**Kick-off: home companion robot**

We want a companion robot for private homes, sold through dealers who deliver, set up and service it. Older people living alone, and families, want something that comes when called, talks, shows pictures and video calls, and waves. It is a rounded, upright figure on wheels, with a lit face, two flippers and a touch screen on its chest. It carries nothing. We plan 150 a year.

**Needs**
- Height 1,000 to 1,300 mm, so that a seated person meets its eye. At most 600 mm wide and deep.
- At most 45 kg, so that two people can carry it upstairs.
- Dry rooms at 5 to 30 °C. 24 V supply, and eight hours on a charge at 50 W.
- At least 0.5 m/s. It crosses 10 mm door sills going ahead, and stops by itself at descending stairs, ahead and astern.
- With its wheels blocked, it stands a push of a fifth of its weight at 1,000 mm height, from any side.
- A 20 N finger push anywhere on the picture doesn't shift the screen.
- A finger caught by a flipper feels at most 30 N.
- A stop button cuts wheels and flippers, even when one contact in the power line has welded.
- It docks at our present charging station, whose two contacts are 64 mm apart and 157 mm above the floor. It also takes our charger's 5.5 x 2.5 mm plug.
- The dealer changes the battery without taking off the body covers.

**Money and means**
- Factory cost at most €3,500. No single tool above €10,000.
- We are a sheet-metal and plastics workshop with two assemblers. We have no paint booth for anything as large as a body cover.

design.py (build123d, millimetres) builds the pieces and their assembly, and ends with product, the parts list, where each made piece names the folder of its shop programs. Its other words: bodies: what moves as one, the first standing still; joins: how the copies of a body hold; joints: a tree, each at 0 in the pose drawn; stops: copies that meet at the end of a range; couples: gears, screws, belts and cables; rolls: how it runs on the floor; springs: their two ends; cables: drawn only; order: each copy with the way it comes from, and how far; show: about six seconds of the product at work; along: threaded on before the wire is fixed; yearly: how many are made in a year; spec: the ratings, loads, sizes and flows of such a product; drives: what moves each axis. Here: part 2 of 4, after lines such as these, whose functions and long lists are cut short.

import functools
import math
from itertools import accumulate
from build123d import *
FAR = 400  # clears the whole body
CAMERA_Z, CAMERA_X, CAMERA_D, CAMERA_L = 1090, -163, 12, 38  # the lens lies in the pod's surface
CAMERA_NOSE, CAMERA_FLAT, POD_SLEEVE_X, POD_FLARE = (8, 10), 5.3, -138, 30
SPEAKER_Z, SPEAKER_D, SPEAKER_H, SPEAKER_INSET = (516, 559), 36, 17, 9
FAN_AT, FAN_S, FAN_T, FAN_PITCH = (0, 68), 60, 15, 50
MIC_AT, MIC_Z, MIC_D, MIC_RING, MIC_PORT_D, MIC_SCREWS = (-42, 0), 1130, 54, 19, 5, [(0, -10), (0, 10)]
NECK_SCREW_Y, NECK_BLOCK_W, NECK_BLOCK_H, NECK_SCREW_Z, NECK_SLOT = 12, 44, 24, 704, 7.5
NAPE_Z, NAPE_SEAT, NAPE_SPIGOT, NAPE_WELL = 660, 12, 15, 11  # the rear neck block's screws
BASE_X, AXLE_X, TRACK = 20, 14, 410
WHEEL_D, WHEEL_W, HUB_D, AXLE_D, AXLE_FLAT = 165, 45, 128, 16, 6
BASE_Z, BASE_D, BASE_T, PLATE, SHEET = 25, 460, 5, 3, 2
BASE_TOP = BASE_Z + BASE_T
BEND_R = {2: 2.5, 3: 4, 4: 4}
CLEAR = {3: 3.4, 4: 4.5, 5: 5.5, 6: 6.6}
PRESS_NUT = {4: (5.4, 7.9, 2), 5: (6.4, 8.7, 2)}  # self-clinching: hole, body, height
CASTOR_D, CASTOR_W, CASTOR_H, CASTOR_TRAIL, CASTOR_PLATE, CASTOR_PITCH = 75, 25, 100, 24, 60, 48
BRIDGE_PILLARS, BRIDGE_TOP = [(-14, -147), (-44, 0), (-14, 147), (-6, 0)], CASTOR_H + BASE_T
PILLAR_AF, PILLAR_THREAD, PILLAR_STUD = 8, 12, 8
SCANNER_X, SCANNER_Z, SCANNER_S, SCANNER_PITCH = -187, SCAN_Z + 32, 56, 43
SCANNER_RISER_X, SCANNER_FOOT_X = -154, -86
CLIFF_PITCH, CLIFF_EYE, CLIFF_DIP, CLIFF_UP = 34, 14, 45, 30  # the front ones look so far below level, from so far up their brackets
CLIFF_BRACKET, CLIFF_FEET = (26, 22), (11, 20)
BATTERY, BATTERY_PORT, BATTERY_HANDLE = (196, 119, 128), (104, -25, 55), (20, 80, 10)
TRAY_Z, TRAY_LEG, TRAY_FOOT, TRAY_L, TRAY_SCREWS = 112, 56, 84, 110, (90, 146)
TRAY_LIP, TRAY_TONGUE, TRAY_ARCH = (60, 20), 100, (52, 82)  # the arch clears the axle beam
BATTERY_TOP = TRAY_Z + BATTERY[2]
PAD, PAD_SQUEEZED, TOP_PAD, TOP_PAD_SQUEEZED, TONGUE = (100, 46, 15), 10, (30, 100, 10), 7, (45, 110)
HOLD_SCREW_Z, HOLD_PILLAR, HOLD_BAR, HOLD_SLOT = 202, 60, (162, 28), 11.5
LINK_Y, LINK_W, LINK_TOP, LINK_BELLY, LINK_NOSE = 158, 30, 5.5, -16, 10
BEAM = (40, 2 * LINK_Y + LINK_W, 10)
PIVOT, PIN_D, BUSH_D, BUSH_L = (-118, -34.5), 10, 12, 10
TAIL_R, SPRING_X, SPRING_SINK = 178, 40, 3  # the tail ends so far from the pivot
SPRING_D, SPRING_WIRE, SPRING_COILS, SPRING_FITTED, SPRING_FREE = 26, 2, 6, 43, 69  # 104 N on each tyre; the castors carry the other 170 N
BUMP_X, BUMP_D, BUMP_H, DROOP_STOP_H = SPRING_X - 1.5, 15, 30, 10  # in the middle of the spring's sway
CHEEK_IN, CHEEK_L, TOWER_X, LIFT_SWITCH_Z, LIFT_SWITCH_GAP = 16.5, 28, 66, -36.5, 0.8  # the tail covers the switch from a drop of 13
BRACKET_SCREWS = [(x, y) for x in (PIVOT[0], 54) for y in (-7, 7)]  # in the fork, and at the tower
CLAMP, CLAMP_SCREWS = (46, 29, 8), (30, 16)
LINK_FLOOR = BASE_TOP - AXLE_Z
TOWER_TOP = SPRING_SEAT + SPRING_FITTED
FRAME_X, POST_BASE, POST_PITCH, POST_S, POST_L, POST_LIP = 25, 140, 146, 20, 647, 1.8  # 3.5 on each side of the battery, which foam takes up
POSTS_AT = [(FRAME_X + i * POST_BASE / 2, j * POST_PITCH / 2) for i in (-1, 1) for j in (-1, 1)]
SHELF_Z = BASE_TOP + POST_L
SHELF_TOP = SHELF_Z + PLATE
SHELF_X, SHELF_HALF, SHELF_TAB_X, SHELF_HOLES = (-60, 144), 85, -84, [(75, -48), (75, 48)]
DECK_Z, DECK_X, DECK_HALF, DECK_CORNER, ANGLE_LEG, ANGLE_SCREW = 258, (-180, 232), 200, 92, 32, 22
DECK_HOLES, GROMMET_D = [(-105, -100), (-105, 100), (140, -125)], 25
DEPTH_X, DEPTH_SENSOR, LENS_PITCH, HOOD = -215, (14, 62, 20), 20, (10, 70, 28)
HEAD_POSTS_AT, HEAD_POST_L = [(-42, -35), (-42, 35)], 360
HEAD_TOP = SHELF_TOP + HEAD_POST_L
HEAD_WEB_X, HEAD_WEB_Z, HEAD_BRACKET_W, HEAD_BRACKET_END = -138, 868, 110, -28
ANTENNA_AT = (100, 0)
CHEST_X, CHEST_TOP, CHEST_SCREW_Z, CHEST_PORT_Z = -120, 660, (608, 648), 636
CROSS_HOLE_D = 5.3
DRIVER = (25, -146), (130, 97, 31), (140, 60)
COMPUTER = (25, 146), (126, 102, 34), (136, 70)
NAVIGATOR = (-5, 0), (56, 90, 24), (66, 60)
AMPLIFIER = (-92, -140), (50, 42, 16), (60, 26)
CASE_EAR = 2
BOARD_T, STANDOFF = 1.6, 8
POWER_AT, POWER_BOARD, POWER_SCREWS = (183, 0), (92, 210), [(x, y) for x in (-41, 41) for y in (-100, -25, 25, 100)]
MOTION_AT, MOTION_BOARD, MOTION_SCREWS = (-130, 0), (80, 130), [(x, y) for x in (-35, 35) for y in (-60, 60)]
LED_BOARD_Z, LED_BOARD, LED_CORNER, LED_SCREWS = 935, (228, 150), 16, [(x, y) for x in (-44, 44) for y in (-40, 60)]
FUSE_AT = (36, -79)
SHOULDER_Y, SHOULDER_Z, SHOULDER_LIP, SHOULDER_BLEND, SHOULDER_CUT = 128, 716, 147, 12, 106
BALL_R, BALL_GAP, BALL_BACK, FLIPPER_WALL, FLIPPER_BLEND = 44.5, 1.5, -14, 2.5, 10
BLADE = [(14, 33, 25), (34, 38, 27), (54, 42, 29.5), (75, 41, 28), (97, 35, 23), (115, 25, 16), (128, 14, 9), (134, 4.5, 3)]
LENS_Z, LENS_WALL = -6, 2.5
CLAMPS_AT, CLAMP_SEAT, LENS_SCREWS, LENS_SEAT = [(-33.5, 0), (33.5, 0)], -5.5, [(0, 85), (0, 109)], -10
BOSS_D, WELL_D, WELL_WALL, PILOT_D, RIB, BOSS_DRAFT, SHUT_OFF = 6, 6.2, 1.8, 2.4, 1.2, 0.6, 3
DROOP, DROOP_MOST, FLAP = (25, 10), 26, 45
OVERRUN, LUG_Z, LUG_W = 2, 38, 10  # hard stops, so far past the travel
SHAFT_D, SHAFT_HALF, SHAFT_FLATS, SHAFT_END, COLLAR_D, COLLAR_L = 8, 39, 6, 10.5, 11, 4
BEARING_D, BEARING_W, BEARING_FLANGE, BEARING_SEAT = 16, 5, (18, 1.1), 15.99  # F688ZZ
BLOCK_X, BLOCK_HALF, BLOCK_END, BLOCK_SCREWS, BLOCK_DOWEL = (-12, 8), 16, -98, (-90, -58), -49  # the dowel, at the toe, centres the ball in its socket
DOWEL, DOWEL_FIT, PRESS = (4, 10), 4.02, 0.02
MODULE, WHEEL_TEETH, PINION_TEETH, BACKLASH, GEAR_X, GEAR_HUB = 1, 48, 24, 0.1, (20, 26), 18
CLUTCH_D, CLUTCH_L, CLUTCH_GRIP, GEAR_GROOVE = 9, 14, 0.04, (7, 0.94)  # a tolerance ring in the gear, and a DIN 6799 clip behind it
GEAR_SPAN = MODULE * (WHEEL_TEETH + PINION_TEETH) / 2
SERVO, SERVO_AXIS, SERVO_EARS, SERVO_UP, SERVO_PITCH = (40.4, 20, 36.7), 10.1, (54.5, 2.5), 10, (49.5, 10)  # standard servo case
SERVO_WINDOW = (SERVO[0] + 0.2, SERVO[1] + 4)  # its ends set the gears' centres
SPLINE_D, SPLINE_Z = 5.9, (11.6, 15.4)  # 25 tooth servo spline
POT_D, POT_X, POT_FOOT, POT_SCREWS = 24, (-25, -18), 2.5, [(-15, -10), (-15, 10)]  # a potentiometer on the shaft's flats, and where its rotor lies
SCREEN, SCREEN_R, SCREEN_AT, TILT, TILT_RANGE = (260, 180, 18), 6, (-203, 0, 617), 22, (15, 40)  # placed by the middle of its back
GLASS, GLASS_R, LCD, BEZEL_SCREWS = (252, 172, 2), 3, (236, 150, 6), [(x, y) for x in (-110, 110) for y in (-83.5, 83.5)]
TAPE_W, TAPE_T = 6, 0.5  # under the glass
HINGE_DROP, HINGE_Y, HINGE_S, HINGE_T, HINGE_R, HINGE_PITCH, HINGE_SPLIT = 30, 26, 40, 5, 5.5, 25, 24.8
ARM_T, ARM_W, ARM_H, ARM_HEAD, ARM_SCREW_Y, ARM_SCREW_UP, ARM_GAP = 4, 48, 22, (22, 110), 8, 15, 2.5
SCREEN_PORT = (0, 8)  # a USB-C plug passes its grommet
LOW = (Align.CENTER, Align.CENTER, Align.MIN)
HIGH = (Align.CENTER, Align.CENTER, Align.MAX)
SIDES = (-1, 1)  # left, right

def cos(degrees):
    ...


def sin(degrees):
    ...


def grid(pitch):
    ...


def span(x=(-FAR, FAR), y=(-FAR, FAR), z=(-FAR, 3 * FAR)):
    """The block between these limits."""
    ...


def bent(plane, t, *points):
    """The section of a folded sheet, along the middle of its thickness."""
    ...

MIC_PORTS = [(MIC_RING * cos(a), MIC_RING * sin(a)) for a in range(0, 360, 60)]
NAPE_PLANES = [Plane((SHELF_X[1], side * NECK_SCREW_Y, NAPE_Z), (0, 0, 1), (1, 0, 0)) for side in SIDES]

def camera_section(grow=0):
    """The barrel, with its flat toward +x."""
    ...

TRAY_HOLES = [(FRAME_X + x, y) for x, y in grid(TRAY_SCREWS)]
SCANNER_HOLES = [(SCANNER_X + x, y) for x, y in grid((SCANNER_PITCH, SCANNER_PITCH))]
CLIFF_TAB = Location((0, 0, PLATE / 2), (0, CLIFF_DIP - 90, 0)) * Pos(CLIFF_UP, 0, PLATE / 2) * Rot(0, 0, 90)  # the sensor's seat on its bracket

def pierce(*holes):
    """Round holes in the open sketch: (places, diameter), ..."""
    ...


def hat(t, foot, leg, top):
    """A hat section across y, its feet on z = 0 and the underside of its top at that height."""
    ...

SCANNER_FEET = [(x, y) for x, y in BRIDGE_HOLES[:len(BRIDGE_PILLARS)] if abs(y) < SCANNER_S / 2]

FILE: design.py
def make_scanner_bracket():
    """Stands on the front bridge, under its two middle screws; the scanner hangs from it, head down, level with the slit."""
    riser, foot, top = SCANNER_RISER_X - SHEET / 2, BRIDGE_TOP + SHEET / 2, SCANNER_Z + SHEET / 2
    with BuildPart() as bracket:
        extrude(bent(Plane.XZ, SHEET, (SCANNER_FOOT_X, foot), (riser, foot), (riser, top), (SCANNER_X - SCANNER_S / 2, top)), amount=SCANNER_S / 2, both=True)
        with Locations(*SCANNER_HOLES):
            Hole(CLEAR[3] / 2, FAR)
        with Locations(*SCANNER_FEET):
            Hole(CLEAR[5] / 2, FAR)
    return bracket.part


def make_cliff_bracket():
    """Its tab leans forward, square to the beam."""
    knee, length = Vector(0, PLATE / 2), CLIFF_UP + CLIFF_PITCH / 2 + 6
    with BuildPart() as bracket:
        extrude(bent(Plane.XZ, PLATE, (-CLIFF_BRACKET[0], PLATE / 2), knee, knee + (length * sin(CLIFF_DIP), length * cos(CLIFF_DIP))), amount=CLIFF_BRACKET[1] / 2, both=True)
        with Locations(*[(-back, 0, PLATE) for back in CLIFF_FEET]):
            Hole(CLEAR[3] / 2, PLATE)
        with Locations(CLIFF_TAB):
            Hole(CLIFF_EYE / 2, PLATE)
            with GridLocations(0, CLIFF_PITCH, 1, 2):
                Hole(1.5, PLATE)  # M3
    return bracket.part


POST_BACK = POSTS_AT[-1][0] + POST_S / 2
HOLD_X = POST_BACK + HOLD_PILLAR
BATTERY_X, PAD_Z = HOLD_X - PAD_SQUEEZED - BATTERY[0] / 2, BATTERY_TOP - PAD[1] / 2 - BEND_R[PLATE] - 1
TONGUE_Z = BATTERY_TOP + TOP_PAD_SQUEEZED


def make_battery_tray():
    """Holds the pack above the castors, level with the hatch, between the posts; the lip at its front stops it."""
    lip, floor = BATTERY_X - BATTERY[0] / 2 - SHEET / 2, TRAY_Z - SHEET / 2
    with BuildPart() as tray:
        extrude(Pos(FRAME_X, 0, BASE_TOP) * hat(SHEET, TRAY_FOOT, TRAY_LEG, TRAY_Z - SHEET - BASE_TOP), amount=TRAY_L / 2, both=True)
        extrude(bent(Plane.XZ, SHEET, (lip, TRAY_Z + TRAY_LIP[1]), (lip, floor), (FRAME_X, floor)), amount=TRAY_LIP[0] / 2, both=True)
        add(span((FRAME_X, BATTERY_X + BATTERY[0] / 2 - 4), (-TRAY_TONGUE / 2, TRAY_TONGUE / 2), (TRAY_Z - SHEET, TRAY_Z)))
        with BuildSketch(Plane.XZ):
            with Locations((AXLE_X + 1, 0)):
                RectangleRounded(TRAY_ARCH[0], 2 * TRAY_ARCH[1], 6)
        extrude(amount=TRAY_FOOT, both=True, mode=Mode.SUBTRACT)
        with Locations(*TRAY_HOLES):
            Hole(CLEAR[5] / 2, FAR)
    return tray.part


def make_battery_clamp():
    """On two pillars behind the rear posts: one foam pad presses the pack against the tray's lip, one under the tongue holds it down. Its slots give 3 up and down,
    the pads 2 in length. With it off, the pack slides out through the hatch."""
    web, tongue = HOLD_X + PLATE / 2, TONGUE_Z + PLATE / 2
    with BuildPart() as clamp:
        extrude(bent(Plane.XZ, PLATE, (HOLD_X - TONGUE[0], tongue), (web, tongue), (web, HOLD_SCREW_Z)), amount=TONGUE[1] / 2, both=True)
        with BuildSketch(Plane.YZ.offset(HOLD_X)):
            with Locations((0, HOLD_SCREW_Z)):
                RectangleRounded(*HOLD_BAR, 3)
                with GridLocations(POST_PITCH, 0, 2, 1):
                    SlotOverall(HOLD_SLOT, CLEAR[5], rotation=90, mode=Mode.SUBTRACT)
        extrude(amount=PLATE)
    return clamp.part


def make_link_bracket():
    """A fork for the link's pin at one end, a tower for its spring and stops at the other."""
    floor, cheek, half = LINK_FLOOR + PLATE / 2, CHEEK_IN + PLATE / 2, CHEEK_IN + PLATE
    fork_end, tower = PIVOT[0] + CHEEK_L / 2, TOWER_X + PLATE / 2
    with BuildPart() as bracket:
        top = PIVOT[1] + 14
        extrude(bent(Plane.YZ.offset(PIVOT[0]), PLATE, (-cheek, top), (-cheek, floor), (cheek, floor), (cheek, top)), amount=CHEEK_L / 2, both=True)
        chamfer(bracket.edges().filter_by(Axis.Y).group_by(Axis.Z)[-1], 7)
        add(span((fork_end, fork_end + 4), (BEND_R[PLATE] + 1.5 - CHEEK_IN, CHEEK_IN - BEND_R[PLATE] - 1.5), (LINK_FLOOR, LINK_FLOOR + PLATE)))  # between the bend reliefs
        extrude(bent(Plane.XZ, PLATE, (fork_end + 4, floor), (tower, floor), (tower, TOWER_TOP + PLATE / 2), (SPRING_X - SPRING_D / 2 - 2, TOWER_TOP + PLATE / 2)), amount=half, both=True)
        with Locations(Plane((PIVOT[0], 0, PIVOT[1]), z_dir=(0, 1, 0))):
            Hole(PIN_D / 2)
        with Locations(*BRACKET_SCREWS):
            Hole(PRESS_NUT[5][0] / 2)
        with Locations((BUMP_X, 0)):  # for both stops
            Hole(PRESS_NUT[4][0] / 2)
        with Locations(Plane((TOWER_X + PLATE, 0, LIFT_SWITCH_Z), z_dir=(1, 0, 0))):
            Hole(4, 2 * PLATE)  # M8 x 1
    return bracket.part


TAIL = [(PIVOT[0] + math.sqrt(TAIL_R ** 2 - (z - PIVOT[1]) ** 2), z) for z in (LINK_BELLY, LINK_TOP)]


def link_outline():
    nose = Vector(PIVOT)
    with BuildSketch() as outline:
        with BuildLine():
            Polyline(nose + (-LINK_NOSE, -LINK_NOSE), nose + (LINK_NOSE, -LINK_NOSE), (-30, LINK_BELLY), *TAIL, (-40, LINK_TOP), nose + (-LINK_NOSE, LINK_NOSE - 2), close=True)
        make_face()
        fillet(outline.vertices().filter_by(lambda v: v.X < 0), 8)
        with Locations((0, AXLE_D / 2)):  # the axle's seat
            SlotOverall(2 * AXLE_D, AXLE_D + 0.04, rotation=90, mode=Mode.SUBTRACT)
    return outline.sketch


def make_swing_link():
    with BuildPart() as link:
        extrude(Plane.XZ * link_outline(), amount=LINK_W / 2, both=True)
        with Locations(Plane((PIVOT[0], 0, PIVOT[1]), z_dir=(0, 1, 0))):
            Hole(BUSH_D / 2)
        chamfer(link.edges().filter_by(GeomType.CIRCLE).filter_by(lambda e: abs(e.radius - BUSH_D / 2) < 0.01), 0.5)
        with Locations((0, 0, LINK_TOP)):
            with GridLocations(*CLAMP_SCREWS, 2, 2):
                Hole(CLEAR[5] / 2)
            with Locations((SPRING_X, 0)):
                Hole(SPRING_D / 2 + 0.5, SPRING_SINK)
    return link.part


BEAM_HOLES = [(x, side * LINK_Y + y) for side in SIDES for x, y in grid(CLAMP_SCREWS)]


def make_axle_beam():
    """Flat bar under both links, held by the clamps' screws. The wheels can so only rise and fall together, and the body leans on their whole track."""
    with BuildPart() as beam:
        Box(*BEAM, align=HIGH)
        with Locations(*BEAM_HOLES):
            Hole(2.5)  # M5
    return beam.part


def make_axle_clamp():
    """Bears on the axle's flat, which takes the motor's torque."""
    with BuildPart() as clamp:
        with BuildSketch():
            RectangleRounded(*CLAMP[:2], 4)
            pierce((grid(CLAMP_SCREWS), CLEAR[5]))
        extrude(amount=CLAMP[2])
    return clamp.part


PIN_GRIP = 2 * (CHEEK_IN + PLATE) + 0.6
PIN_FIT, PIN_HEAD, PIN_GROOVE, PIN_TIP = PIN_D - 0.04, (14, 3), (8, 1.1), 3


def make_pivot_pin():
    with BuildPart() as pin:
        Cylinder(PIN_FIT / 2, PIN_GRIP + PIN_GROOVE[1] + PIN_TIP, align=HIGH)
        Cylinder(PIN_HEAD[0] / 2, PIN_HEAD[1], align=LOW)
        chamfer(pin.edges().sort_by(Axis.Z)[0], 0.8)
        with Locations((0, 0, -PIN_GRIP)):  # groove for a DIN 6799 clip
            Cylinder(PIN_D, PIN_GROOVE[1], align=HIGH, mode=Mode.SUBTRACT)
            Cylinder(PIN_GROOVE[0] / 2, PIN_GROOVE[1], align=HIGH)
    return pin.part


def make_wheel_spring():
    """The room that the coil takes at its fitted length"""
    return sleeve(SPRING_D, SPRING_D - 2 * SPRING_WIRE, SPRING_FITTED)


# ================================================================ Frame

def post_section():
    """20 x 20 profile with four 6 mm slots, and a core that takes an M5 tap."""
    half = POST_S / 2
    groove = [(half, 3.1), (half - POST_LIP, 3.1), (half - POST_LIP, 5.5), (6.6, 5.5), (3.9, 2.8)]
    with BuildSketch() as section:
        RectangleRounded(POST_S, POST_S, 1.5)
        with PolarLocations(0, 4):
            Polygon(*groove, *[(x, -y) for x, y in groove[::-1]], align=None, mode=Mode.SUBTRACT)
        fillet(section.vertices().filter_by(lambda v: min(abs(v.X), abs(v.Y)) < 6), 0.4)
        Circle(2.1, mode=Mode.SUBTRACT)
    return section.sketch


POST_THREAD = 18
CROSS_HOLES = [z - BASE_TOP for z in (HOLD_SCREW_Z, DECK_Z - ANGLE_SCREW, *CHEST_SCREW_Z)]


def post(length, cross_holes=()):
    with BuildPart() as bar:
        extrude(post_section(), amount=length)
        with Locations((0, 0, POST_THREAD / 2), (0, 0, length - POST_THREAD / 2)):
            Cylinder(2.5, POST_THREAD, mode=Mode.SUBTRACT)
        for z in cross_holes:
            with Locations(Plane((0, 0, z), z_dir=(1, 0, 0))):
                Hole(CROSS_HOLE_D / 2, POST_S)
    return bar.part


def make_post():
    """The screws of deck, chest bracket and battery clamp reach through their slot nuts into cross holes, which set their heights."""
    return post(POST_L, CROSS_HOLES)


def make_head_post():
    return post(HEAD_POST_L)


def make_deck_angle():
    with BuildPart() as angle:
        extrude(bent(Plane.XZ, PLATE, (PLATE / 2, -ANGLE_LEG), (PLATE / 2, -PLATE / 2), (ANGLE_LEG, -PLATE / 2)), amount=POST_S / 2, both=True)
        with Locations((ANGLE_SCREW, 0)):
            Hole(PRESS_NUT[5][0] / 2)
        with Locations(Plane((0, 0, -ANGLE_SCREW), z_dir=(1, 0, 0))):
            Hole(CLEAR[5] / 2)
    return angle.part


def shifted(at, places):
    return [(at[0] + x, at[1] + y) for x, y in places]


ANGLE_PLACES = [Location((x + math.copysign(POST_S / 2, x), y, DECK_Z), (0, 0, 180 * (x < 0))) for x, y in POSTS_AT]
DECK_SCREWS = [tuple((place * Pos(ANGLE_SCREW, 0)).position)[:2] for place in ANGLE_PLACES]
CASE_SCREWS = [place for at, size, pitch in (DRIVER, COMPUTER, NAVIGATOR, AMPLIFIER) for place in shifted(at, grid(pitch))]
BOARD_SCREWS = shifted(POWER_AT, POWER_SCREWS) + shifted(MOTION_AT, MOTION_SCREWS)


def make_deck():
    """Carries the electronics."""
    with BuildPart() as deck:
        with BuildSketch(Plane.XY.offset(DECK_Z)) as sheet:
            with Locations((sum(DECK_X) / 2, 0)):
                Rectangle(DECK_X[1] - DECK_X[0], 2 * DECK_HALF)
            chamfer(sheet.vertices(), DECK_CORNER)
            fillet(sheet.vertices(), 10)
            with Locations(*POSTS_AT):
                RectangleRounded(POST_S + 1, POST_S + 1, 1.5, mode=Mode.SUBTRACT)
            pierce((DECK_HOLES, GROMMET_D), (DECK_SCREWS, CLEAR[5]), (CASE_SCREWS, PRESS_NUT[4][0]))
            pierce((BOARD_SCREWS, 3))  # tapped
        extrude(amount=PLATE)
    return deck.part


SHOULDER_PLACES = [Location((0, side * SHOULDER_Y, SHOULDER_Z), (0, 0, 180 * (side < 0))) for side in SIDES]
BLOCK_MID, BLOCK_LOW = sum(BLOCK_X) / 2, SHELF_TOP - SHOULDER_Z
BLOCK_HOLES = [tuple((place * Pos(BLOCK_MID, y)).position)[:2] for place in SHOULDER_PLACES for y in BLOCK_SCREWS]
DOWEL_HOLES = [tuple((place * Pos(BLOCK_MID, BLOCK_DOWEL)).position)[:2] for place in SHOULDER_PLACES]


def make_shoulder_plate():
    """Ties the posts' tops; carries the flipper drives, the head posts and, on two tabs, the shells' necks."""
    front, rear, middle = SHELF_TAB_X + PLATE / 2, SHELF_X[1] - PLATE / 2, SHELF_Z + PLATE / 2
    with BuildPart() as plate:
        with BuildSketch(Plane.XY.offset(SHELF_Z)) as sheet:
            half = [(SHELF_X[0], SHELF_HALF), (POSTS_AT[-1][0] + 12, SHELF_HALF), (SHELF_X[1] - 14, NECK_BLOCK_W / 2)]
            Polygon(*[(x, -y) for x, y in half], *half[::-1], align=None)
            fillet(sheet.vertices().filter_by(lambda v: abs(v.Y) > NECK_BLOCK_W), 6)
            pierce((POSTS_AT + HEAD_POSTS_AT + BLOCK_HOLES, CLEAR[5]), (SHELF_HOLES, GROMMET_D), (DOWEL_HOLES, DOWEL_FIT))
            pierce(([ANTENNA_AT], CLEAR[6]))
        extrude(amount=PLATE)
        extrude(bent(Plane.XZ, PLATE, (SHELF_X[0], middle), (front, middle), (front, NECK_SCREW_Z + 10)), amount=NECK_BLOCK_W / 2, both=True)
        extrude(bent(Plane.XZ, PLATE, (half[-1][0], middle), (rear, middle), (rear, NAPE_Z - 10)), amount=NECK_BLOCK_W / 2, both=True)
        with BuildSketch(Plane.YZ.offset(SHELF_TAB_X)):
            with Locations(*[(side * NECK_SCREW_Y, NECK_SCREW_Z) for side in SIDES]):
                SlotOverall(NECK_SLOT, CLEAR[4], rotation=90)
        extrude(amount=PLATE, mode=Mode.SUBTRACT)
        with Locations(*NAPE_PLANES):
            Hole(PRESS_NUT[4][0] / 2, PLATE)
    return plate.part


LED_PLANE = Plane((HEAD_WEB_X - STANDOFF, 0, LED_BOARD_Z), (0, -1, 0), (-1, 0, 0))


def make_head_bracket():
    """Hangs from the head posts, with the face board on its web."""
    web, top = HEAD_WEB_X + PLATE / 2, HEAD_TOP + PLATE / 2
    with BuildPart() as bracket:
        extrude(bent(Plane.XZ, PLATE, (web, HEAD_WEB_Z), (web, top), (HEAD_BRACKET_END, top)), amount=HEAD_BRACKET_W / 2, both=True)
        with Locations(*HEAD_POSTS_AT):
            Hole(CLEAR[5] / 2, 3 * FAR)
        with Locations(LED_PLANE):
            with Locations(*LED_SCREWS):
                Hole(1.5, STANDOFF + PLATE)  # M3
    return bracket.part


SCREEN_PLANE = Plane(SCREEN_AT, (0, -1, 0), (-cos(TILT), 0, sin(TILT)))
HINGE_AT = SCREEN_PLANE.from_local_coords((0, -HINGE_DROP, -HINGE_R))
ARM_Z = HINGE_AT.Z + HINGE_R
ARM_SCREWS = [(side * ARM_SCREW_Y, ARM_Z + ARM_SCREW_UP) for side in SIDES]
POST_FRONT = POSTS_AT[0][0] - POST_S / 2


def make_chest_bracket():
    """A shelf on the front posts: the screen's arm slides in on it, and is screwed to its web from behind."""
    web, shelf = POST_FRONT - PLATE / 2, ARM_Z - PLATE / 2
    with BuildPart() as bracket:
        extrude(bent(Plane.XZ, PLATE, (web, CHEST_TOP), (web, shelf), (CHEST_X, shelf)), amount=(POST_PITCH + POST_S) / 2, both=True)
        chamfer(bracket.edges().filter_by(Axis.Z).group_by(Axis.X)[0], 36)
        with BuildSketch(Plane.YZ.offset(POST_FRONT)):
            for places, d in (([(side * POST_PITCH / 2, z) for side in SIDES for z in CHEST_SCREW_Z], CLEAR[5]), (ARM_SCREWS, CLEAR[4]), ([(0, CHEST_PORT_Z)], GROMMET_D)):
                with Locations(*places):
                    Circle(d / 2)
        extrude(amount=-PLATE, mode=Mode.SUBTRACT)
    return bracket.part


# ================================================================ Screen

def screen_back_x(tilt, z):
    """Where the screen's back lies at this height over the hinge pin."""
    return (z * sin(tilt) - HINGE_R) / cos(tilt)


def make_screen_arm():
    """A channel for the cable, with a cross head for the hinges, about the hinge pin. The head's edge and its two ears stop the tilt"""
    floor, side, ear = HINGE_R + ARM_T / 2, (ARM_W - ARM_T) / 2, (ARM_HEAD[1] - ARM_T) / 2
    nose, relief, end = screen_back_x(TILT_RANGE[1], HINGE_R + ARM_T), ARM_HEAD[0] + ARM_T, POST_FRONT - PLATE - HINGE_AT.X
    neck = ARM_W / 2 - ARM_T - BEND_R[ARM_T] - 0.5
    with BuildPart() as arm:
        extrude(bent(Plane.YZ, ARM_T, (-ear, -18), (-ear, floor), (ear, floor), (ear, -18)), amount=FAR, both=True)
        with BuildSketch(Plane.XZ):
            Polygon((nose, 10), (nose, 0), *[(screen_back_x(TILT_RANGE[0], z), z) for z in (-8, -16)], (ARM_HEAD[0], -16), (ARM_HEAD[0], 10), align=None)
        extrude(amount=FAR, both=True, mode=Mode.INTERSECT)
        add(span((ARM_HEAD[0], relief), (-neck, neck), (HINGE_R, HINGE_R + ARM_T)))
        extrude(bent(Plane.YZ.offset(relief), ARM_T, (-side, HINGE_R + ARM_H), (-side, floor), (side, floor), (side, HINGE_R + ARM_H)), amount=end - ARM_H - relief, dir=(1, 0, 0))
        extrude(bent(Plane.XZ, ARM_T, (end - ARM_H, floor), (end - ARM_T / 2, floor), (end - ARM_T / 2, HINGE_R + ARM_H)), amount=neck, both=True)  # end tab
        with Locations(*[(HINGE_PITCH / 2, i * HINGE_Y + j * HINGE_PITCH / 2) for i in SIDES for j in SIDES]):
            Hole(2)  # M4
        with Locations(*[Plane((end, y, z - HINGE_AT.Z), z_dir=(1, 0, 0)) for y, z in ARM_SCREWS]):
            Hole(2, ARM_T)  # M4
    return arm.part


def make_screen_back():
    with BuildPart() as back:
        with BuildSketch():
            RectangleRounded(*SCREEN[:2], SCREEN_R)
            pierce((BEZEL_SCREWS, CLEAR[3]), ([SCREEN_PORT], GROMMET_D))
            pierce(([(i * HINGE_Y + j * HINGE_PITCH / 2, -HINGE_DROP - HINGE_PITCH / 2) for i in SIDES for j in SIDES], PRESS_NUT[4][0]))
        extrude(amount=PLATE)
    return back.part


def bezel_outlines():
    """Outside, rebate for the glass, window for the panel."""
    shapes = []
    for size, room, r in ((SCREEN, 0, SCREEN_R), (GLASS, 0.6, 3.3), (LCD, 4, 4)):
        with BuildSketch() as outline:
            RectangleRounded(size[0] + room, size[1] + room, r)
        shapes.append(outline.sketch)
    return shapes


BEZEL_T, BEZEL_REBATE, BEZEL_PILOT, BEZEL_ROUND = SCREEN[2] - PLATE, GLASS[2] + TAPE_T, (2.3, 10.3), 3


def make_screen_bezel():
    outside, rebate, window = bezel_outlines()
    with BuildPart() as bezel:
        extrude(outside, amount=BEZEL_T)
        fillet(bezel.edges().group_by(Axis.Z)[-1], BEZEL_ROUND)
        extrude(Pos(0, 0, BEZEL_T) * rebate, amount=-BEZEL_REBATE, mode=Mode.SUBTRACT)
        extrude(window, amount=BEZEL_T, mode=Mode.SUBTRACT)
        with Locations(*BEZEL_SCREWS):
            Cylinder(BEZEL_PILOT[0] / 2, BEZEL_PILOT[1], align=LOW, mode=Mode.SUBTRACT)
    return bezel.part


# ================================================================ Flippers

@functools.cache
def blade(inset):
    rings = [Plane((0, y - inset * (y / BLADE[-1][0]) ** 4, 0), (1, 0, 0), (0, 1, 0)) * Edge.make_ellipse(width - inset, height - inset) for y, width, height in BLADE]
    return Solid.make_loft([Wire([ring]) for ring in rings])


def ball(r):
    return Solid.make_sphere(r, Plane((0, 0, 0), (0, -1, 0), (0, 0, 1)))


@functools.cache
def blended(inset):
    whole = blade(inset).fuse(ball(BALL_R - inset))
    return whole.fillet(FLIPPER_BLEND + inset, [edge for edge in whole.faces().filter_by(GeomType.SPHERE).edges() if edge.bounding_box().min.Y > 0])


@functools.cache
def flipper_form(side, inset=0):
    """The ball that fills the shoulder, with the blade: above the parting (1), or below it down to the lens (-1)."""
    with BuildPart() as form:
        add(blended(inset) & span(z=(0, FAR) if side > 0 else (LENS_Z + inset, 0)))
        if side < 0:
            add(ball(BALL_R - inset) & span(z=(-FAR, LENS_Z + inset)))
        split(bisect_by=Plane((0, BALL_BACK - inset, 0), z_dir=(0, cos(SHUT_OFF), -side * sin(SHUT_OFF))))
    return form.part


def peg(at, d, start, side, draft=BOSS_DRAFT):
    """From this height outward, growing by its draft."""
    return Solid.make_cone(d / 2, d / 2 + BALL_R * sin(draft), BALL_R, Plane((*at, start), z_dir=(0, 0, side)))


def web(at, width, start, side):
    """A peg drawn out sideways through the ball's wall."""
    with BuildSketch(Plane((1.5 * at[0], at[1], start), (1, 0, 0), (0, 0, side))) as slot:
        SlotCenterToCenter(abs(at[0]), width)
    return Solid.extrude_taper(slot.sketch.face(), (0, 0, side * BALL_R), -BOSS_DRAFT)


def make_flipper_top():
    """Two bosses press on the shaft's flats, each tied to the ball by a rib; two more take the lens's screws."""
    with BuildPart() as top:
        add(flipper_form(1))
        add(flipper_form(1, FLIPPER_WALL), mode=Mode.SUBTRACT)
        bosses = [peg(at, BOSS_D, SHAFT_FLATS / 2, 1) for at in CLAMPS_AT] + [web(at, RIB, SHAFT_FLATS, 1) for at in CLAMPS_AT] + [peg(at, BOSS_D, 0, 1) for at in LENS_SCREWS]
        add([boss & flipper_form(1, FLIPPER_WALL / 2) for boss in bosses])
        add([peg(at, PILOT_D, 0, 1, -BOSS_DRAFT) & flipper_form(1, FLIPPER_WALL) for at in CLAMPS_AT + LENS_SCREWS], mode=Mode.SUBTRACT)
    return top.part


def clamp_wells():
    return [web(at, WELL_D, CLAMP_SEAT, -1) for at in CLAMPS_AT]


def make_flipper_base():
    with BuildPart() as base:
        add(flipper_form(-1))
        add(flipper_form(-1, FLIPPER_WALL), mode=Mode.SUBTRACT)
        bosses = [web(at, WELL_D + 2 * WELL_WALL, -SHAFT_FLATS / 2, -1) for at in CLAMPS_AT] + [peg(at, BOSS_D, 0, -1) for at in LENS_SCREWS]
        add([boss & flipper_form(-1, FLIPPER_WALL / 2) for boss in bosses])
        add(clamp_wells(), mode=Mode.SUBTRACT)
        with Locations(*CLAMPS_AT, *LENS_SCREWS):
            Cylinder(CLEAR[3] / 2, 2 * -LENS_Z + 2, mode=Mode.SUBTRACT)
    return base.part


def make_flipper_lens():
    """The blue-grey underside of the blade."""
    with BuildPart() as lens:
        add(blade(0))
        add(blade(LENS_WALL), mode=Mode.SUBTRACT)
        add([peg(at, WELL_D + 2 * WELL_WALL, 0, -1) & blade(LENS_WALL / 2) for at in LENS_SCREWS])
        add(ball(BALL_R + 0.3), mode=Mode.SUBTRACT)
        split(bisect_by=Plane.XY.offset(LENS_Z), keep=Keep.BOTTOM)
        with Locations(*[(*at, LENS_SEAT) for at in LENS_SCREWS]):
            Cylinder(WELL_D / 2, BALL_R, align=HIGH, mode=Mode.SUBTRACT)
            Hole(CLEAR[3] / 2, BALL_R)
    return lens.part


SERVO_MID = -GEAR_SPAN + SERVO_AXIS - SERVO[0] / 2
SERVO_HOLES = shifted((SERVO_MID, 0), grid(SERVO_PITCH))
BLOCK_THREAD, SERVO_THREAD, POT_THREAD = 12, 10, 7


def stop_point(side, lift, z):
    """Where the ball's rim, above (1) or below (-1), crosses this height with the blade lifted so far."""
    way = lift + side * (90 - SHUT_OFF)
    return BALL_BACK * cos(lift) + (z - BALL_BACK * sin(lift)) * cos(way) / sin(way), z


def block_outline():
    """A lug on top and the toe of its foot meet the ball's rim at the two ends of the travel."""
    root, tip = (stop_point(1, FLAP - DROOP_MOST + OVERRUN, z) for z in (BLOCK_HALF, LUG_Z))
    toe, instep = (stop_point(-1, -DROOP_MOST - OVERRUN, z) for z in (BLOCK_LOW, -BLOCK_HALF))
    with BuildSketch() as outline:
        with BuildLine():
            Polyline((0, BLOCK_HALF), root, tip, (tip[0] - LUG_W, LUG_Z), (tip[0] - 2 * LUG_W, BLOCK_HALF), (BLOCK_END, BLOCK_HALF), (BLOCK_END, BLOCK_LOW), toe, instep, (0, -BLOCK_HALF))
            ThreePointArc((0, -BLOCK_HALF), (BLOCK_HALF, 0), (0, BLOCK_HALF))
        make_face()
        fillet(outline.vertices().filter_by(lambda v: v.X < -1 and abs(abs(v.Y) - BLOCK_HALF) < 0.01), 8)
        fillet(outline.vertices().filter_by(lambda v: v.Y > LUG_Z - 0.01 or (v.X > BLOCK_END + 1 and v.Y < BLOCK_LOW + 0.01)), 1.5)
    return outline.sketch


def servo_window():
    with BuildSketch() as window:
        with Locations((SERVO_MID, 0)):
            RectangleRounded(*SERVO_WINDOW, 3.2)
    return window.sketch

def make_bearing_block():
    """Reaches into the ball: bearings and servo are located by one piece"""
    face = Plane.YZ.offset(BLOCK_X[1])
    with BuildPart() as block:
        extrude(face * (block_outline() - servo_window()), amount=BLOCK_X[1] - BLOCK_X[0], dir=(-1, 0, 0))
        with Locations(face):
            Hole(BEARING_SEAT / 2)
        chamfer(block.edges().filter_by(GeomType.CIRCLE).filter_by(lambda e: abs(e.radius - BEARING_SEAT / 2) < 0.01 and e.is_closed), 0.3)
        chamfer(max(block.faces().sort_by(Axis.X)[-1].inner_wires(), key=lambda wire: wire.length).edges(), 0.3)  # leads the servo in
        with Locations(face):
            with Locations(*SERVO_HOLES):
                Hole(1.5, SERVO_THREAD)  # M3
        with Locations(*[Plane((BLOCK_X[0], y, z), z_dir=(-1, 0, 0)) for y, z in POT_SCREWS]):
            Hole(1.5, POT_THREAD)  # M3
        with Locations(Plane((BLOCK_MID, 0, BLOCK_LOW), (1, 0, 0), (0, 0, -1))):
            with Locations(*[(0, -y) for y in BLOCK_SCREWS]):
                Hole(2.5, BLOCK_THREAD)  # M5
            with Locations((0, -BLOCK_DOWEL)):
                Hole((DOWEL[0] - PRESS) / 2, DOWEL[1] - PLATE)
    return block.part


COLLAR_AT, HUB_AT = BLOCK_X[0] - BEARING_FLANGE[1], BLOCK_X[1] + BEARING_FLANGE[1]
SHAFT_SLIP, GROOVE_AT = SHAFT_D - 0.03, GEAR_X[1] + 0.05
FLAT_LENGTHS = (SHAFT_HALF + POT_X[1], SHAFT_END)


def make_flipper_shaft():
    """Along z. It slides into both bearings, between its collar and a clip. The flipper's halves clamp the flats at its ends, with a screw through each;
    the longer pair also turns the potentiometer"""
    with BuildPart() as shaft:
        Cylinder(SHAFT_SLIP / 2, 2 * SHAFT_HALF)
        chamfer(shaft.edges().filter_by(GeomType.CIRCLE), 0.5)
        with Locations((0, 0, COLLAR_AT)):
            Cylinder(COLLAR_D / 2, COLLAR_L, align=HIGH)
        with Locations((0, 0, GROOVE_AT)):
            Cylinder(SHAFT_D, GEAR_GROOVE[1], align=LOW, mode=Mode.SUBTRACT)
            Cylinder(GEAR_GROOVE[0] / 2, GEAR_GROOVE[1], align=LOW)
        for end, length in zip(SIDES, FLAT_LENGTHS):
            with Locations(*[(0, side * (SHAFT_FLATS + SHAFT_D) / 2, end * SHAFT_HALF) for side in SIDES]):
                Box(2 * SHAFT_D, SHAFT_D, 2 * length, mode=Mode.SUBTRACT)
        with Locations(*[Plane((0, 0, x), z_dir=(0, 1, 0)) for x, y in CLAMPS_AT]):
            Hole(1.5, SHAFT_D)
    return shaft.part


def gear_outline(teeth):
    """Involute teeth at 20 degrees, one of them on +x."""
    pitch, base = MODULE * teeth / 2, MODULE * teeth / 2 * cos(20)
    root, tip = pitch - 1.25 * MODULE, pitch + MODULE

    def unwound(r):
        angle = math.acos(min(base / r, 1))
        return math.degrees(math.tan(angle) - angle)

    half = 90 / teeth - math.degrees(BACKLASH / 2 / pitch) + unwound(pitch)
    flank = [(r, half - unwound(r)) for r in (root, pitch - 0.4 * MODULE, tip)]
    edges = []
    for k in range(teeth):
        at = 360 * k / teeth
        up, down = ([Vector(r * cos(at + way * a), r * sin(at + way * a)) for r, a in flank] for way in SIDES)
        following = up[0].rotate(Axis.Z, 360 / teeth)
        edges += [Edge.make_three_point_arc(*up), Edge.make_line(up[2], down[2]), Edge.make_three_point_arc(*down), Edge.make_line(down[0], following)]
    return Face(Wire(edges))


GEAR_NOSE = (COLLAR_D, 1)


def make_flipper_gear():
    """Along z, as on its shaft, which it drives through the tolerance ring in its bore; the nose of its hub bears on the bearing's inner ring"""
    with BuildPart() as gear:
        extrude(Pos(0, 0, GEAR_X[0]) * gear_outline(WHEEL_TEETH), amount=GEAR_X[1] - GEAR_X[0], dir=(0, 0, 1))
        with Locations((0, 0, GEAR_X[0])):
            Cylinder(GEAR_HUB / 2, GEAR_X[0] - HUB_AT - GEAR_NOSE[1], align=HIGH)
            Cylinder(GEAR_NOSE[0] / 2, GEAR_X[0] - HUB_AT, align=HIGH)
        Hole(CLUTCH_D / 2, FAR)
        chamfer(gear.edges().filter_by(GeomType.CIRCLE).filter_by(lambda e: e.is_closed and abs(e.radius - CLUTCH_D / 2) < 0.01), 0.3)
    return gear.part


# ================================================================ Boards

def board(size, screws, corner=0, pegs=()):
    with BuildPart() as bare:
        with BuildSketch() as outline:
            Rectangle(*size)
            if corner:
                chamfer(outline.vertices(), corner)
            pierce((screws, 3.2), *pegs)
        extrude(amount=BOARD_T)
    return bare.part


def make_power_board():
    return board(POWER_BOARD, POWER_SCREWS, pegs=[([FUSE_AT], 2.4)])


def make_motion_board():
    return board(MOTION_BOARD, MOTION_SCREWS)


def make_face_board():
    return board(LED_BOARD, LED_SCREWS, LED_CORNER)


# ================================================================ Bought parts

def sleeve(outside, inside, length):
    with BuildPart() as ring:
        Cylinder(outside / 2, length, align=LOW)
        Hole(inside / 2)
    return ring.part


def hexagon(across, height):
    with BuildSketch() as outline:
        RegularPolygon(across / 2, 6, major_radius=False)
    return Solid.extrude(outline.face(), (0, 0, height))


@functools.cache
def screw(standard, d, length):
    """ISO7380 button head, ISO4762 cap, ISO10642 countersunk, or TAPPING."""
    with BuildPart() as bolt:
        Cylinder(d / 2, length, align=HIGH)
        chamfer(bolt.edges().sort_by(Axis.Z)[0], 0.12 * d)
        top = 0
        if standard == "ISO10642":
            Cone(d / 2, 1.12 * d, 0.62 * d, align=HIGH)
        elif standard == "ISO4762":
            top = d
            Cylinder(0.75 * d + 0.5, top, align=LOW)
        else:
            top, head = (2.4, 5.5) if standard == "TAPPING" else (0.55 * d, min(1.9 * d, 10.5))
            Cylinder(head / 2, top, align=LOW)
            fillet(bolt.edges().sort_by(Axis.Z)[-1], 0.75 * top)
        add(hexagon(0.62 * d, -0.4 * d).moved(Pos(0, 0, top)), mode=Mode.SUBTRACT)
    return bolt.part


def nut(d, across, height):
    with BuildPart() as hex_nut:
        add(hexagon(across, height))
        Hole(d / 2)
    return hex_nut.part


def make_insert(d, length):
    with BuildPart() as insert:
        Cylinder(d / 2 + 0.5, length, align=HIGH)
        Hole(d / 2)
    return insert.part


def make_standoff():
    with BuildPart() as standoff:
        add(hexagon(5.5, STANDOFF))
        Cylinder(1.5, 6, align=HIGH)
        with Locations((0, 0, STANDOFF)):
            Hole(1.5, 6)
    return standoff.part


def make_pillar(length, stud):
    """M5, tapped at its top; at its foot a stud or a second thread."""
    with BuildPart() as pillar:
        add(hexagon(PILLAR_AF, length))
        with Locations((0, 0, length)):
            Hole(2.5, PILLAR_THREAD)
        if stud:
            Cylinder(2.5, PILLAR_STUD, align=HIGH)
        else:
            Cylinder(2.5, PILLAR_THREAD, align=LOW, mode=Mode.SUBTRACT)
    return pillar.part


def make_slot_nut():
    """Its shoulders lie on z = 0, under the slot's lips; the slot runs along x. A sprung ball keeps it where it is put."""
    with BuildPart() as slot_nut:
        with BuildSketch(Plane.YZ.offset(-5)):
            Polygon((-5, 0), (-5, -1.4), (-3, -3.4), (3, -3.4), (5, -1.4), (5, 0), (2.9, 0), (2.9, 1), (-2.9, 1), (-2.9, 0), align=None)
        extrude(amount=14)
        with Locations((6, 0, -2.8)):
            Sphere(1.5)
        Hole(2.5)
    return slot_nut.part


def make_clip(outside, groove, t):
    with BuildPart() as clip:
        add(sleeve(outside, groove, t))
        with Locations((outside / 2, 0)):
            Box(outside, groove - 1.5, 4, mode=Mode.SUBTRACT)
    return clip.part


def make_tolerance_ring():
    """The room that its sprung waves take"""
    return sleeve(CLUTCH_D + CLUTCH_GRIP, SHAFT_SLIP - CLUTCH_GRIP, CLUTCH_L)


def make_dowel():
    with BuildPart() as dowel:
        Cylinder(DOWEL[0] / 2, DOWEL[1], align=LOW)
        chamfer(dowel.edges().filter_by(GeomType.CIRCLE), 0.4)
    return dowel.part


def make_grommet(d):
    with BuildPart() as grommet:
        with Locations((0, 0, -2)):
            Cylinder(d / 2, PLATE + 4, align=LOW)
        with Locations((0, 0, -1), (0, 0, PLATE + 1)):
            Cylinder(d / 2 + 1.5, 2)
        Hole(d / 2 - 3)
    return grommet.part


def make_press_nut(d):
    """Its body stands on the sheet's far face, z = 0."""
    hole, body, height = PRESS_NUT[d]
    with BuildPart() as press_nut:
        Cylinder(body / 2, height, align=LOW)
        Cylinder(hole / 2, 0.9, align=HIGH)
        Hole(d / 2)
    return press_nut.part


def make_lock_nut(d, across, height, collar):
    with BuildPart() as lock_nut:
        add(hexagon(across, height))
        Cylinder(across / 2 - 0.3, collar, align=LOW)
        Hole(d / 2)
    return lock_nut.part


def make_cable_clip():
    """A P-clip, its tab on z = 0 about the screw."""
    outside = POSTS_AT[-1][0] - POST_S / 2 - SHELF_HOLES[1][0]
    reach = POST_PITCH / 2 - SHELF_HOLES[1][1]
    with BuildPart() as clip:
        add(span((-6, 6), (-reach, 6), (0, PLATE)))
        Hole(2.65)
        with Locations(Location((0, -reach, outside), (0, 90, 0))):
            Cylinder(outside, 12)
            Hole(outside - 1.5)
    return clip.part


def make_pivot_bush():
    with BuildPart() as bush:
        Cylinder(9, 1, align=LOW)
        Cylinder(BUSH_D / 2, BUSH_L - 1, align=HIGH)
        chamfer(bush.edges().sort_by(Axis.Z)[0], 0.4)
        Hole(PIN_D / 2 + 0.01)
    return bush.part


def make_bump_stop(height):
    with BuildPart() as stop:
        Cylinder(BUMP_D / 2, height, align=LOW)
        fillet(stop.edges().sort_by(Axis.Z)[-1], 2)
        Cylinder(2, 6, align=HIGH)
    return stop.part


def make_lift_switch():
    """Inductive; its face is z = 0."""
    with BuildPart() as switch:
        Cylinder(4, 30, align=LOW)
    return switch.part


AXLE_SHOULDER = TRACK / 2 - LINK_Y - LINK_W / 2
AXLE_END = AXLE_SHOULDER + LINK_W + 4


def make_hub_stator():
    """Along z, the flat of the axle toward +y; the lead leaves through the axle."""
    with BuildPart() as stator:
        Cylinder(HUB_D / 2 - 9, WHEEL_W - 15)
        with Locations((0, 0, 1 - WHEEL_W / 2)):
            Cylinder(10, AXLE_SHOULDER - 1 + WHEEL_W / 2, align=LOW)
        Cylinder(AXLE_D / 2, AXLE_END, align=LOW)
        add(span(y=(AXLE_FLAT, AXLE_D), z=(AXLE_SHOULDER, FAR)), mode=Mode.SUBTRACT)
        with Locations((0, 0, AXLE_END)):
            Hole(4, 20)
    return stator.part


def make_hub_rotor():
    with BuildPart() as rotor:
        Cylinder(HUB_D / 2, WHEEL_W)
        chamfer(rotor.edges().filter_by(GeomType.CIRCLE), 2)
        Cylinder(HUB_D / 2 - 8, WHEEL_W - 14, mode=Mode.SUBTRACT)
        Hole(10.05)
        with Locations((0, 0, -WHEEL_W / 2), (0, 0, WHEEL_W / 2)):
            with PolarLocations(HUB_D / 3, 6):
                Cylinder(11, 5, mode=Mode.SUBTRACT)
    return rotor.part


def make_hub_tyre():
    with BuildPart() as tyre:
        Cylinder(WHEEL_D / 2, WHEEL_W - 4)
        fillet(tyre.edges().filter_by(GeomType.CIRCLE), 10)
        Hole(HUB_D / 2)
    return tyre.part


CASTOR_AXLE = (-CASTOR_TRAIL, 0, CASTOR_D / 2 - CASTOR_H)


def make_castor_plate():
    with BuildPart() as plate:
        Box(CASTOR_PLATE, CASTOR_PLATE, 2, align=HIGH)
        fillet(plate.edges().filter_by(Axis.Z), 5)
        with GridLocations(CASTOR_PITCH, CASTOR_PITCH, 2, 2):
            Hole(3.1)
        with Locations((0, 0, -2)):  # upper race, king pin and its rivet head
            Cone(18.4, 14.4, 3.9, align=HIGH)
            Cylinder(4, 10.1, align=HIGH)
        with Locations((0, 0, -12.1)):
            Cylinder(5.8, 1.8, align=HIGH)
    return plate.part


def make_castor_fork():
    with BuildPart() as fork:
        with BuildSketch(Plane.XZ):
            Polygon((20, -10), (-20, -10), (-33, -62), (-29, -70), (-19, -70), (20, -20), align=None)
        extrude(amount=17, both=True)
        add(span(y=(-15, 15), z=(-FAR, -12)), mode=Mode.SUBTRACT)
        with Locations((0, 0, -10)):  # lower race
            Cone(20, 18.4, 4, align=LOW)
            Hole(4.1, 5)
        with Locations(Location(CASTOR_AXLE, (90, 0, 0))):
            Cylinder(3, 43)
    return fork.part


def make_castor_wheel():
    with BuildPart() as wheel:
        with Locations(Location(CASTOR_AXLE, (90, 0, 0))):
            Cylinder(CASTOR_D / 2, CASTOR_W)
            fillet(wheel.edges().filter_by(GeomType.CIRCLE), 5)
            Cylinder(9, 29.6)
            Hole(3.1)
    return wheel.part


def make_battery():
    with BuildPart() as pack:
        Box(*BATTERY, align=LOW)
        fillet(pack.edges(), 4)
        with Locations(BATTERY_PORT):  # XT60 socket
            Box(10, 17, 9, align=(Align.MAX, Align.CENTER, Align.CENTER))
        with Locations((BATTERY[0] / 2, 0, 2 * BATTERY_HANDLE[2])):  # pull handle
            Box(*BATTERY_HANDLE, align=(Align.MIN, Align.CENTER, Align.MIN))
            Box(BATTERY_HANDLE[0] - 5, BATTERY_HANDLE[1] - 12, BATTERY_HANDLE[2], align=(Align.MIN, Align.CENTER, Align.MIN), mode=Mode.SUBTRACT)
    return pack.part


def make_pad(size):
    with BuildPart() as pad:
        Box(*size, align=HIGH)
    return pad.part


def make_scanner():
    with BuildPart() as scanner:
        Box(SCANNER_S, SCANNER_S, 22, align=LOW)
        fillet(scanner.edges().filter_by(Axis.Z), 6)
        Cylinder(23, 41, align=LOW)
        fillet(scanner.edges().sort_by(Axis.Z)[-1], 3)
        with GridLocations(SCANNER_PITCH, SCANNER_PITCH, 2, 2):
            Cylinder(1.5, 9, align=LOW, mode=Mode.SUBTRACT)
    return scanner.part


def make_cliff_sensor():
    with BuildPart() as sensor:
        Box(16, CLIFF_PITCH + 8, 2, align=LOW)
        Box(16, 22, 14, align=LOW)
        with GridLocations(0, CLIFF_PITCH, 1, 2):
            Hole(CLEAR[3] / 2)
        with GridLocations(6, 0, 2, 1):  # emitter and receiver
            Cylinder(2.5, 4, mode=Mode.SUBTRACT)
    return sensor.part


def make_flanged_eye(d, length):
    """A sonar or infrared receiver whose flange is bonded on the panel's face."""
    with BuildPart() as sensor:
        Cylinder(d / 2 + 1.5, 1.5, align=LOW)
        chamfer(sensor.edges().sort_by(Axis.Z)[-1], 0.8)
        Cylinder(d / 2, length, align=HIGH)
        with Locations((0, 0, 1.5)):
            Hole(d / 2 - 1.5, 0.6)
    return sensor.part


def make_depth_sensor():
    """Its face is x = 0."""
    with BuildPart() as sensor:
        with BuildSketch(Plane.YZ):
            RectangleRounded(*DEPTH_SENSOR[1:], 5)
        extrude(amount=DEPTH_SENSOR[0])
        with Locations(Plane.YZ):
            with GridLocations(LENS_PITCH, 0, 3, 1):
                Hole(4.5, 1)
    return sensor.part


def make_camera():
    with BuildPart() as camera:
        extrude(Pos(0, 0, -CAMERA_NOSE[1]) * camera_section(), amount=CAMERA_NOSE[1] - CAMERA_L)
        Cylinder(CAMERA_NOSE[0] / 2, CAMERA_NOSE[1], align=HIGH)
        Hole(CAMERA_NOSE[0] / 2 - 0.8, 0.3)
    return camera.part


def make_microphone_array():
    with BuildPart() as array:
        Cylinder(MIC_D / 2 - 1, BOARD_T, align=HIGH)
        with Locations(*MIC_SCREWS):
            Hole(1.6)
        with Locations(*MIC_PORTS):
            Cylinder(2, 1.5, align=LOW)
        with Locations((0, 0, -BOARD_T)):
            Box(9, 8, 5, align=HIGH)  # USB socket
    return array.part


def make_antenna():
    with BuildPart() as antenna:
        Cone(5, 3.5, 108, align=LOW)
        add(hexagon(10, 6))
        Cylinder(3, 8, align=HIGH)
    return antenna.part


def make_speaker():
    with BuildPart() as speaker:
        Cylinder(SPEAKER_D / 2, 2.5, align=HIGH)
        with Locations((0, 0, -2.5)):
            Cone(11, SPEAKER_D / 2 - 2, 6, align=HIGH)
        Cylinder(11, SPEAKER_H, align=HIGH)
        Cone(4, SPEAKER_D / 2 - 3, 5, align=HIGH, mode=Mode.SUBTRACT)
    return speaker.part


def make_case(unit, fins):
    """A finned case on two screw flanges, with a row of sockets along each side of its top."""
    at, (length, width, height), pitch = unit
    with BuildPart() as case:
        Box(length, width, height, align=LOW)
        fillet(case.edges().filter_by(Axis.Z), 3)
        Box(pitch[0] + 10, pitch[1] + 12, CASE_EAR, align=LOW)
        with GridLocations(*pitch, 2, 2):
            Hole(CLEAR[4] / 2)
        with Locations((0, 0, height)):
            with GridLocations(0, 6, 1, fins):
                Box(length + 2, 3, 8, mode=Mode.SUBTRACT)
            with GridLocations(20, width - 16, length // 22, 2):
                Box(14, 8, 2, mode=Mode.SUBTRACT)
    return case.part


def make_fan_frame():
    with BuildPart() as frame:
        Box(FAN_S, FAN_S, FAN_T, align=LOW)
        fillet(frame.edges().filter_by(Axis.Z), 4)
        Hole(FAN_S / 2 - 1.5)
        with GridLocations(FAN_PITCH, FAN_PITCH, 2, 2):
            Hole(2.15)
        Cylinder(14.5, 2.4, align=LOW)
        with PolarLocations(21, 3):
            Box(16, 3, 2.4, align=LOW)
    return frame.part


def make_fan_rotor():
    with BuildPart() as rotor:
        with Locations((0, 0, 2.4)):
            Cylinder(14, FAN_T - 3, align=LOW)
        with Locations((0, 0, 8.7)):
            with PolarLocations(20, 7):
                Box(14, 12, 1, rotation=(40, 0, 0))
    return rotor.part


def make_stop_body():
    with BuildPart() as body:
        Cylinder(14.75, 11, align=LOW)
        fillet(body.edges().sort_by(Axis.Z)[-1], 1.2)
        Cylinder(11, 13, align=HIGH)
        with Locations((0, 0, 11)):
            Hole(9.15, 6)
    return body.part


def make_stop_head():
    with BuildPart() as head:
        with Locations((0, 0, 20)):
            Cylinder(15, 19, align=LOW)
            fillet(head.edges().sort_by(Axis.Z)[-1], 9)
            Cylinder(9, 10, align=HIGH)
    return head.part


def make_stop_contacts():
    with BuildPart() as contacts:
        with Locations((0, 0, -13)):
            Box(29.5, 29.5, 6, align=HIGH)
        with Locations((0, 0, -13), (9.8, 0, -13)):  # a contact for each relay's coil
            Box(9.7, 38, 34, align=HIGH)
    return contacts.part


def make_button_body():
    with BuildPart() as body:
        Cylinder(11, 2, align=LOW)
        Cylinder(9.5, 16, align=HIGH)
        Cylinder(8.5, 30, align=HIGH)
        with Locations((0, 0, 2)):
            Hole(7.3, 6)
        with Locations((-4.75, 0, -30), (4.75, 0, -30)):
            Box(0.5, 2.8, 7, align=HIGH)
    return body.part


def make_button_cap():
    with BuildPart() as cap:
        with Locations((0, 0, 2.3)):
            Cylinder(7.25, 6.3, align=HIGH)
    return cap.part


def make_charge_socket():
    with BuildPart() as socket:
        Cylinder(6.9, 2, align=LOW)
        Cylinder(6, 14, align=HIGH)
        with Locations((0, 0, 2)):  # for a 5.5 x 2.5 barrel plug
            Hole(3.15, 10)
        Cylinder(1.2, 9, align=HIGH)
        with Locations((0, -3, -14), (0, 0, -14), (0, 3, -14)):  # pin, sleeve and the contact that the plug opens
            Box(2.5, 0.4, 4.5, align=HIGH)
    return socket.part


RING_TERMINAL_HOLE = 5.3  # hole in the ring
RING_TERMINAL_B = 9.5  # ring's outer diameter
RING_TERMINAL_T = 0.8  # ring thickness
RING_TERMINAL_F = 7.3  # from the stud's axis to the sleeve
RING_TERMINAL_H = 10.5  # sleeve length
RING_TERMINAL_BARREL = 4.0  # barrel's outer diameter; its bore is BARREL - 2 T
RING_TERMINAL_BARRELL = 4.8  # barrel length
RING_TERMINAL_SLEEVE = 4.9  # sleeve diameter before crimping


def make_ring_terminal_terminal():
    with BuildPart() as terminal:
        with BuildSketch():
            Circle(RING_TERMINAL_B / 2)
            with Locations((RING_TERMINAL_F / 2 - 0.1, 0)):
                Rectangle(RING_TERMINAL_F - 0.2, 0.85 * RING_TERMINAL_BARREL)  # the neck, which runs into the barrel
            Circle(RING_TERMINAL_HOLE / 2, mode=Mode.SUBTRACT)
        extrude(amount=RING_TERMINAL_T)
        with BuildSketch(Plane.YZ.offset(RING_TERMINAL_F - 0.8)):
            with Locations((0, RING_TERMINAL_BARREL / 2)):
                Circle(RING_TERMINAL_BARREL / 2)
                Circle(RING_TERMINAL_BARREL / 2 - RING_TERMINAL_T, mode=Mode.SUBTRACT)
        extrude(amount=RING_TERMINAL_BARRELL)
    return terminal.part


def make_ring_terminal_sleeve():
    with BuildPart() as sleeve:
        with BuildSketch(Plane.YZ.offset(RING_TERMINAL_F)):
            with Locations((0, RING_TERMINAL_BARREL / 2)):
                Circle(RING_TERMINAL_SLEEVE / 2)
                Circle(RING_TERMINAL_BARREL / 2 + 0.03, mode=Mode.SUBTRACT)
        extrude(amount=RING_TERMINAL_H)
        fillet(sleeve.edges().filter_by(GeomType.CIRCLE).group_by(Axis.X)[-1].sort_by(SortBy.RADIUS)[-1], 0.2)
    return sleeve.part


def make_pot_case():
    """Along z, as on the shaft. It stands on the bearing block, over the bearing's flange and the shaft's collar."""
    with BuildPart() as case:
        with BuildSketch(Plane.XY.offset(BLOCK_X[0])):
            Circle(POT_D / 2)
            with Locations((POT_SCREWS[0][0] + 3, 0)):
                RectangleRounded(14, 28, 3)
            pierce((POT_SCREWS, CLEAR[3]))
        extrude(amount=-POT_FOOT)
        with Locations((0, 0, BLOCK_X[0])):
            Cylinder(POT_D / 2, BLOCK_X[0] - POT_X[0], align=HIGH)
            Hole(BEARING_FLANGE[0] / 2 + 0.5, BLOCK_X[0] - POT_X[1])
            Hole(6.05)
        with Locations((0, 0, sum(POT_X) / 2)):
            Cylinder(9.5, 2.1, mode=Mode.SUBTRACT)
    return case.part


def make_pot_rotor():
    """A light push fit on the shaft's flats."""
    with BuildPart() as rotor:
        with Locations((0, 0, sum(POT_X) / 2)):
            Cylinder(6, POT_X[1] - POT_X[0])
            Cylinder(9.3, 2)
        with BuildSketch():
            Circle((SHAFT_SLIP - PRESS) / 2)
            Rectangle(2 * SHAFT_D, SHAFT_FLATS - PRESS, mode=Mode.INTERSECT)
        extrude(amount=-SHAFT_HALF, mode=Mode.SUBTRACT)
    return rotor.part


def make_servo_case():
    """Its ears lie on z = 0, the output's axis is z, and the long end points to -x."""
    with BuildPart() as case:
        with Locations((SERVO_AXIS - SERVO[0] / 2, 0)):
            with Locations((0, 0, SERVO_UP)):
                Box(*SERVO, align=HIGH)
            fillet(case.edges().filter_by(Axis.Z), 1)
            Box(SERVO_EARS[0], SERVO[1] - 2, SERVO_EARS[1], align=LOW)
            with GridLocations(*SERVO_PITCH, 2, 2):
                Hole(2.2)
        Cylinder(6.5, SPLINE_Z[0], align=LOW)
        with Locations((0, 0, SPLINE_Z[0])):
            Hole(SPLINE_D / 2 + 0.05, 6)
    return case.part


def make_servo_output():
    with BuildPart() as output:
        with Locations((0, 0, SPLINE_Z[1])):
            Cylinder(SPLINE_D / 2, 9.7, align=HIGH)
            Hole(1.5, 5)
    return output.part


def make_pinion():
    """Along z, as on the servo."""
    with BuildPart() as pinion:
        extrude(Location((0, 0, GEAR_X[0] - BLOCK_X[1]), (0, 0, 180 / PINION_TEETH)) * gear_outline(PINION_TEETH), amount=GEAR_X[1] - GEAR_X[0], dir=(0, 0, 1))
        Cylinder(SPLINE_D / 2, SPLINE_Z[1], align=LOW, mode=Mode.SUBTRACT)
        Hole(1.6, FAR)
    return pinion.part


def make_bearing_outer():
    """The flange's underside is z = 0."""
    with BuildPart() as ring:
        Cylinder(BEARING_FLANGE[0] / 2, BEARING_FLANGE[1], align=LOW)
        Cylinder(BEARING_D / 2, BEARING_W - BEARING_FLANGE[1], align=HIGH)
        Hole(6)
        with Locations((0, 0, -1.4)):
            Cylinder(6.6, 2.4, mode=Mode.SUBTRACT)
    return ring.part


def make_bearing_inner():
    with BuildPart() as ring:
        with Locations((0, 0, BEARING_FLANGE[1])):
            Cylinder(5.5, BEARING_W, align=HIGH)
        with Locations((0, 0, -1.4)):  # the ring of balls
            Cylinder(6.58, 2.36)
        Hole(SHAFT_D / 2)
    return ring.part


def hinge_leaf(side, low, high):
    """About the pin, which runs along y; the leaf's back lies under it."""
    with BuildPart() as leaf:
        add(span(sorted((side * (HINGE_R + 0.3), side * HINGE_S / 2)), (-HINGE_S / 2, HINGE_S / 2), (-HINGE_R, HINGE_T - HINGE_R)))
        add(span(sorted((0, side * HINGE_S / 4)), (low, high), (-HINGE_R, HINGE_T - HINGE_R)))
        with Locations(Location((0, (low + high) / 2, 0), (90, 0, 0))):
            Cylinder(HINGE_R - 0.05, high - low)
        with Locations((side * HINGE_PITCH / 2, 0, HINGE_T - HINGE_R)):
            with GridLocations(0, HINGE_PITCH, 1, 2):
                CounterSinkHole(2.15, 4.48, counter_sink_angle=90)
        with Locations(Rot(90, 0, 0)):  # the fixed leaf holds the pin
            Cylinder(2.5 + 0.02 * (side > 0), HINGE_S - (side < 0), mode=Mode.SUBTRACT if side > 0 else Mode.ADD)
    return leaf.part


def make_hinge_fixed_leaf():
    return hinge_leaf(-1, -HINGE_S / 2, HINGE_SPLIT - HINGE_S / 2)


def make_hinge_moving_leaf():
    return hinge_leaf(1, HINGE_SPLIT - HINGE_S / 2 + 0.2, HINGE_S / 2)


def make_glass_tape():
    """Holds the display in the bezel's rebate, and takes up what the plastic grows and shrinks against the glass."""
    with BuildPart() as tape:
        with BuildSketch():
            RectangleRounded(*GLASS[:2], GLASS_R)
            Rectangle(GLASS[0] - 2 * TAPE_W, GLASS[1] - 2 * TAPE_W, mode=Mode.SUBTRACT)
        extrude(amount=TAPE_T)
    return tape.part


def make_display():
    """The underside of its glass is z = 0."""
    with BuildPart() as display:
        Box(*GLASS, align=LOW)
        fillet(display.edges().filter_by(Axis.Z), GLASS_R)
        Box(*LCD, align=HIGH)
        with Locations((0, 20, -LCD[2])):  # controller
            Box(110, 60, 4, align=HIGH)
        with BuildSketch(Plane.XY.offset(-LCD[2] - 4)):  # USB-C socket, open to the back
            with Locations(SCREEN_PORT):
                SlotOverall(9, 3.2)
                SlotOverall(8.4, 2.6, mode=Mode.SUBTRACT)
        extrude(amount=-7)
    return display.part


# ================================================================ Where the copies sit

UP, DOWN, AHEAD, BEHIND = (0, 0, 1), (0, 0, -1), (-1, 0, 0), (1, 0, 0)
FLIP = Rot(180, 0, 0)


def facing(at, way):
    return Plane(at, z_dir=way).location
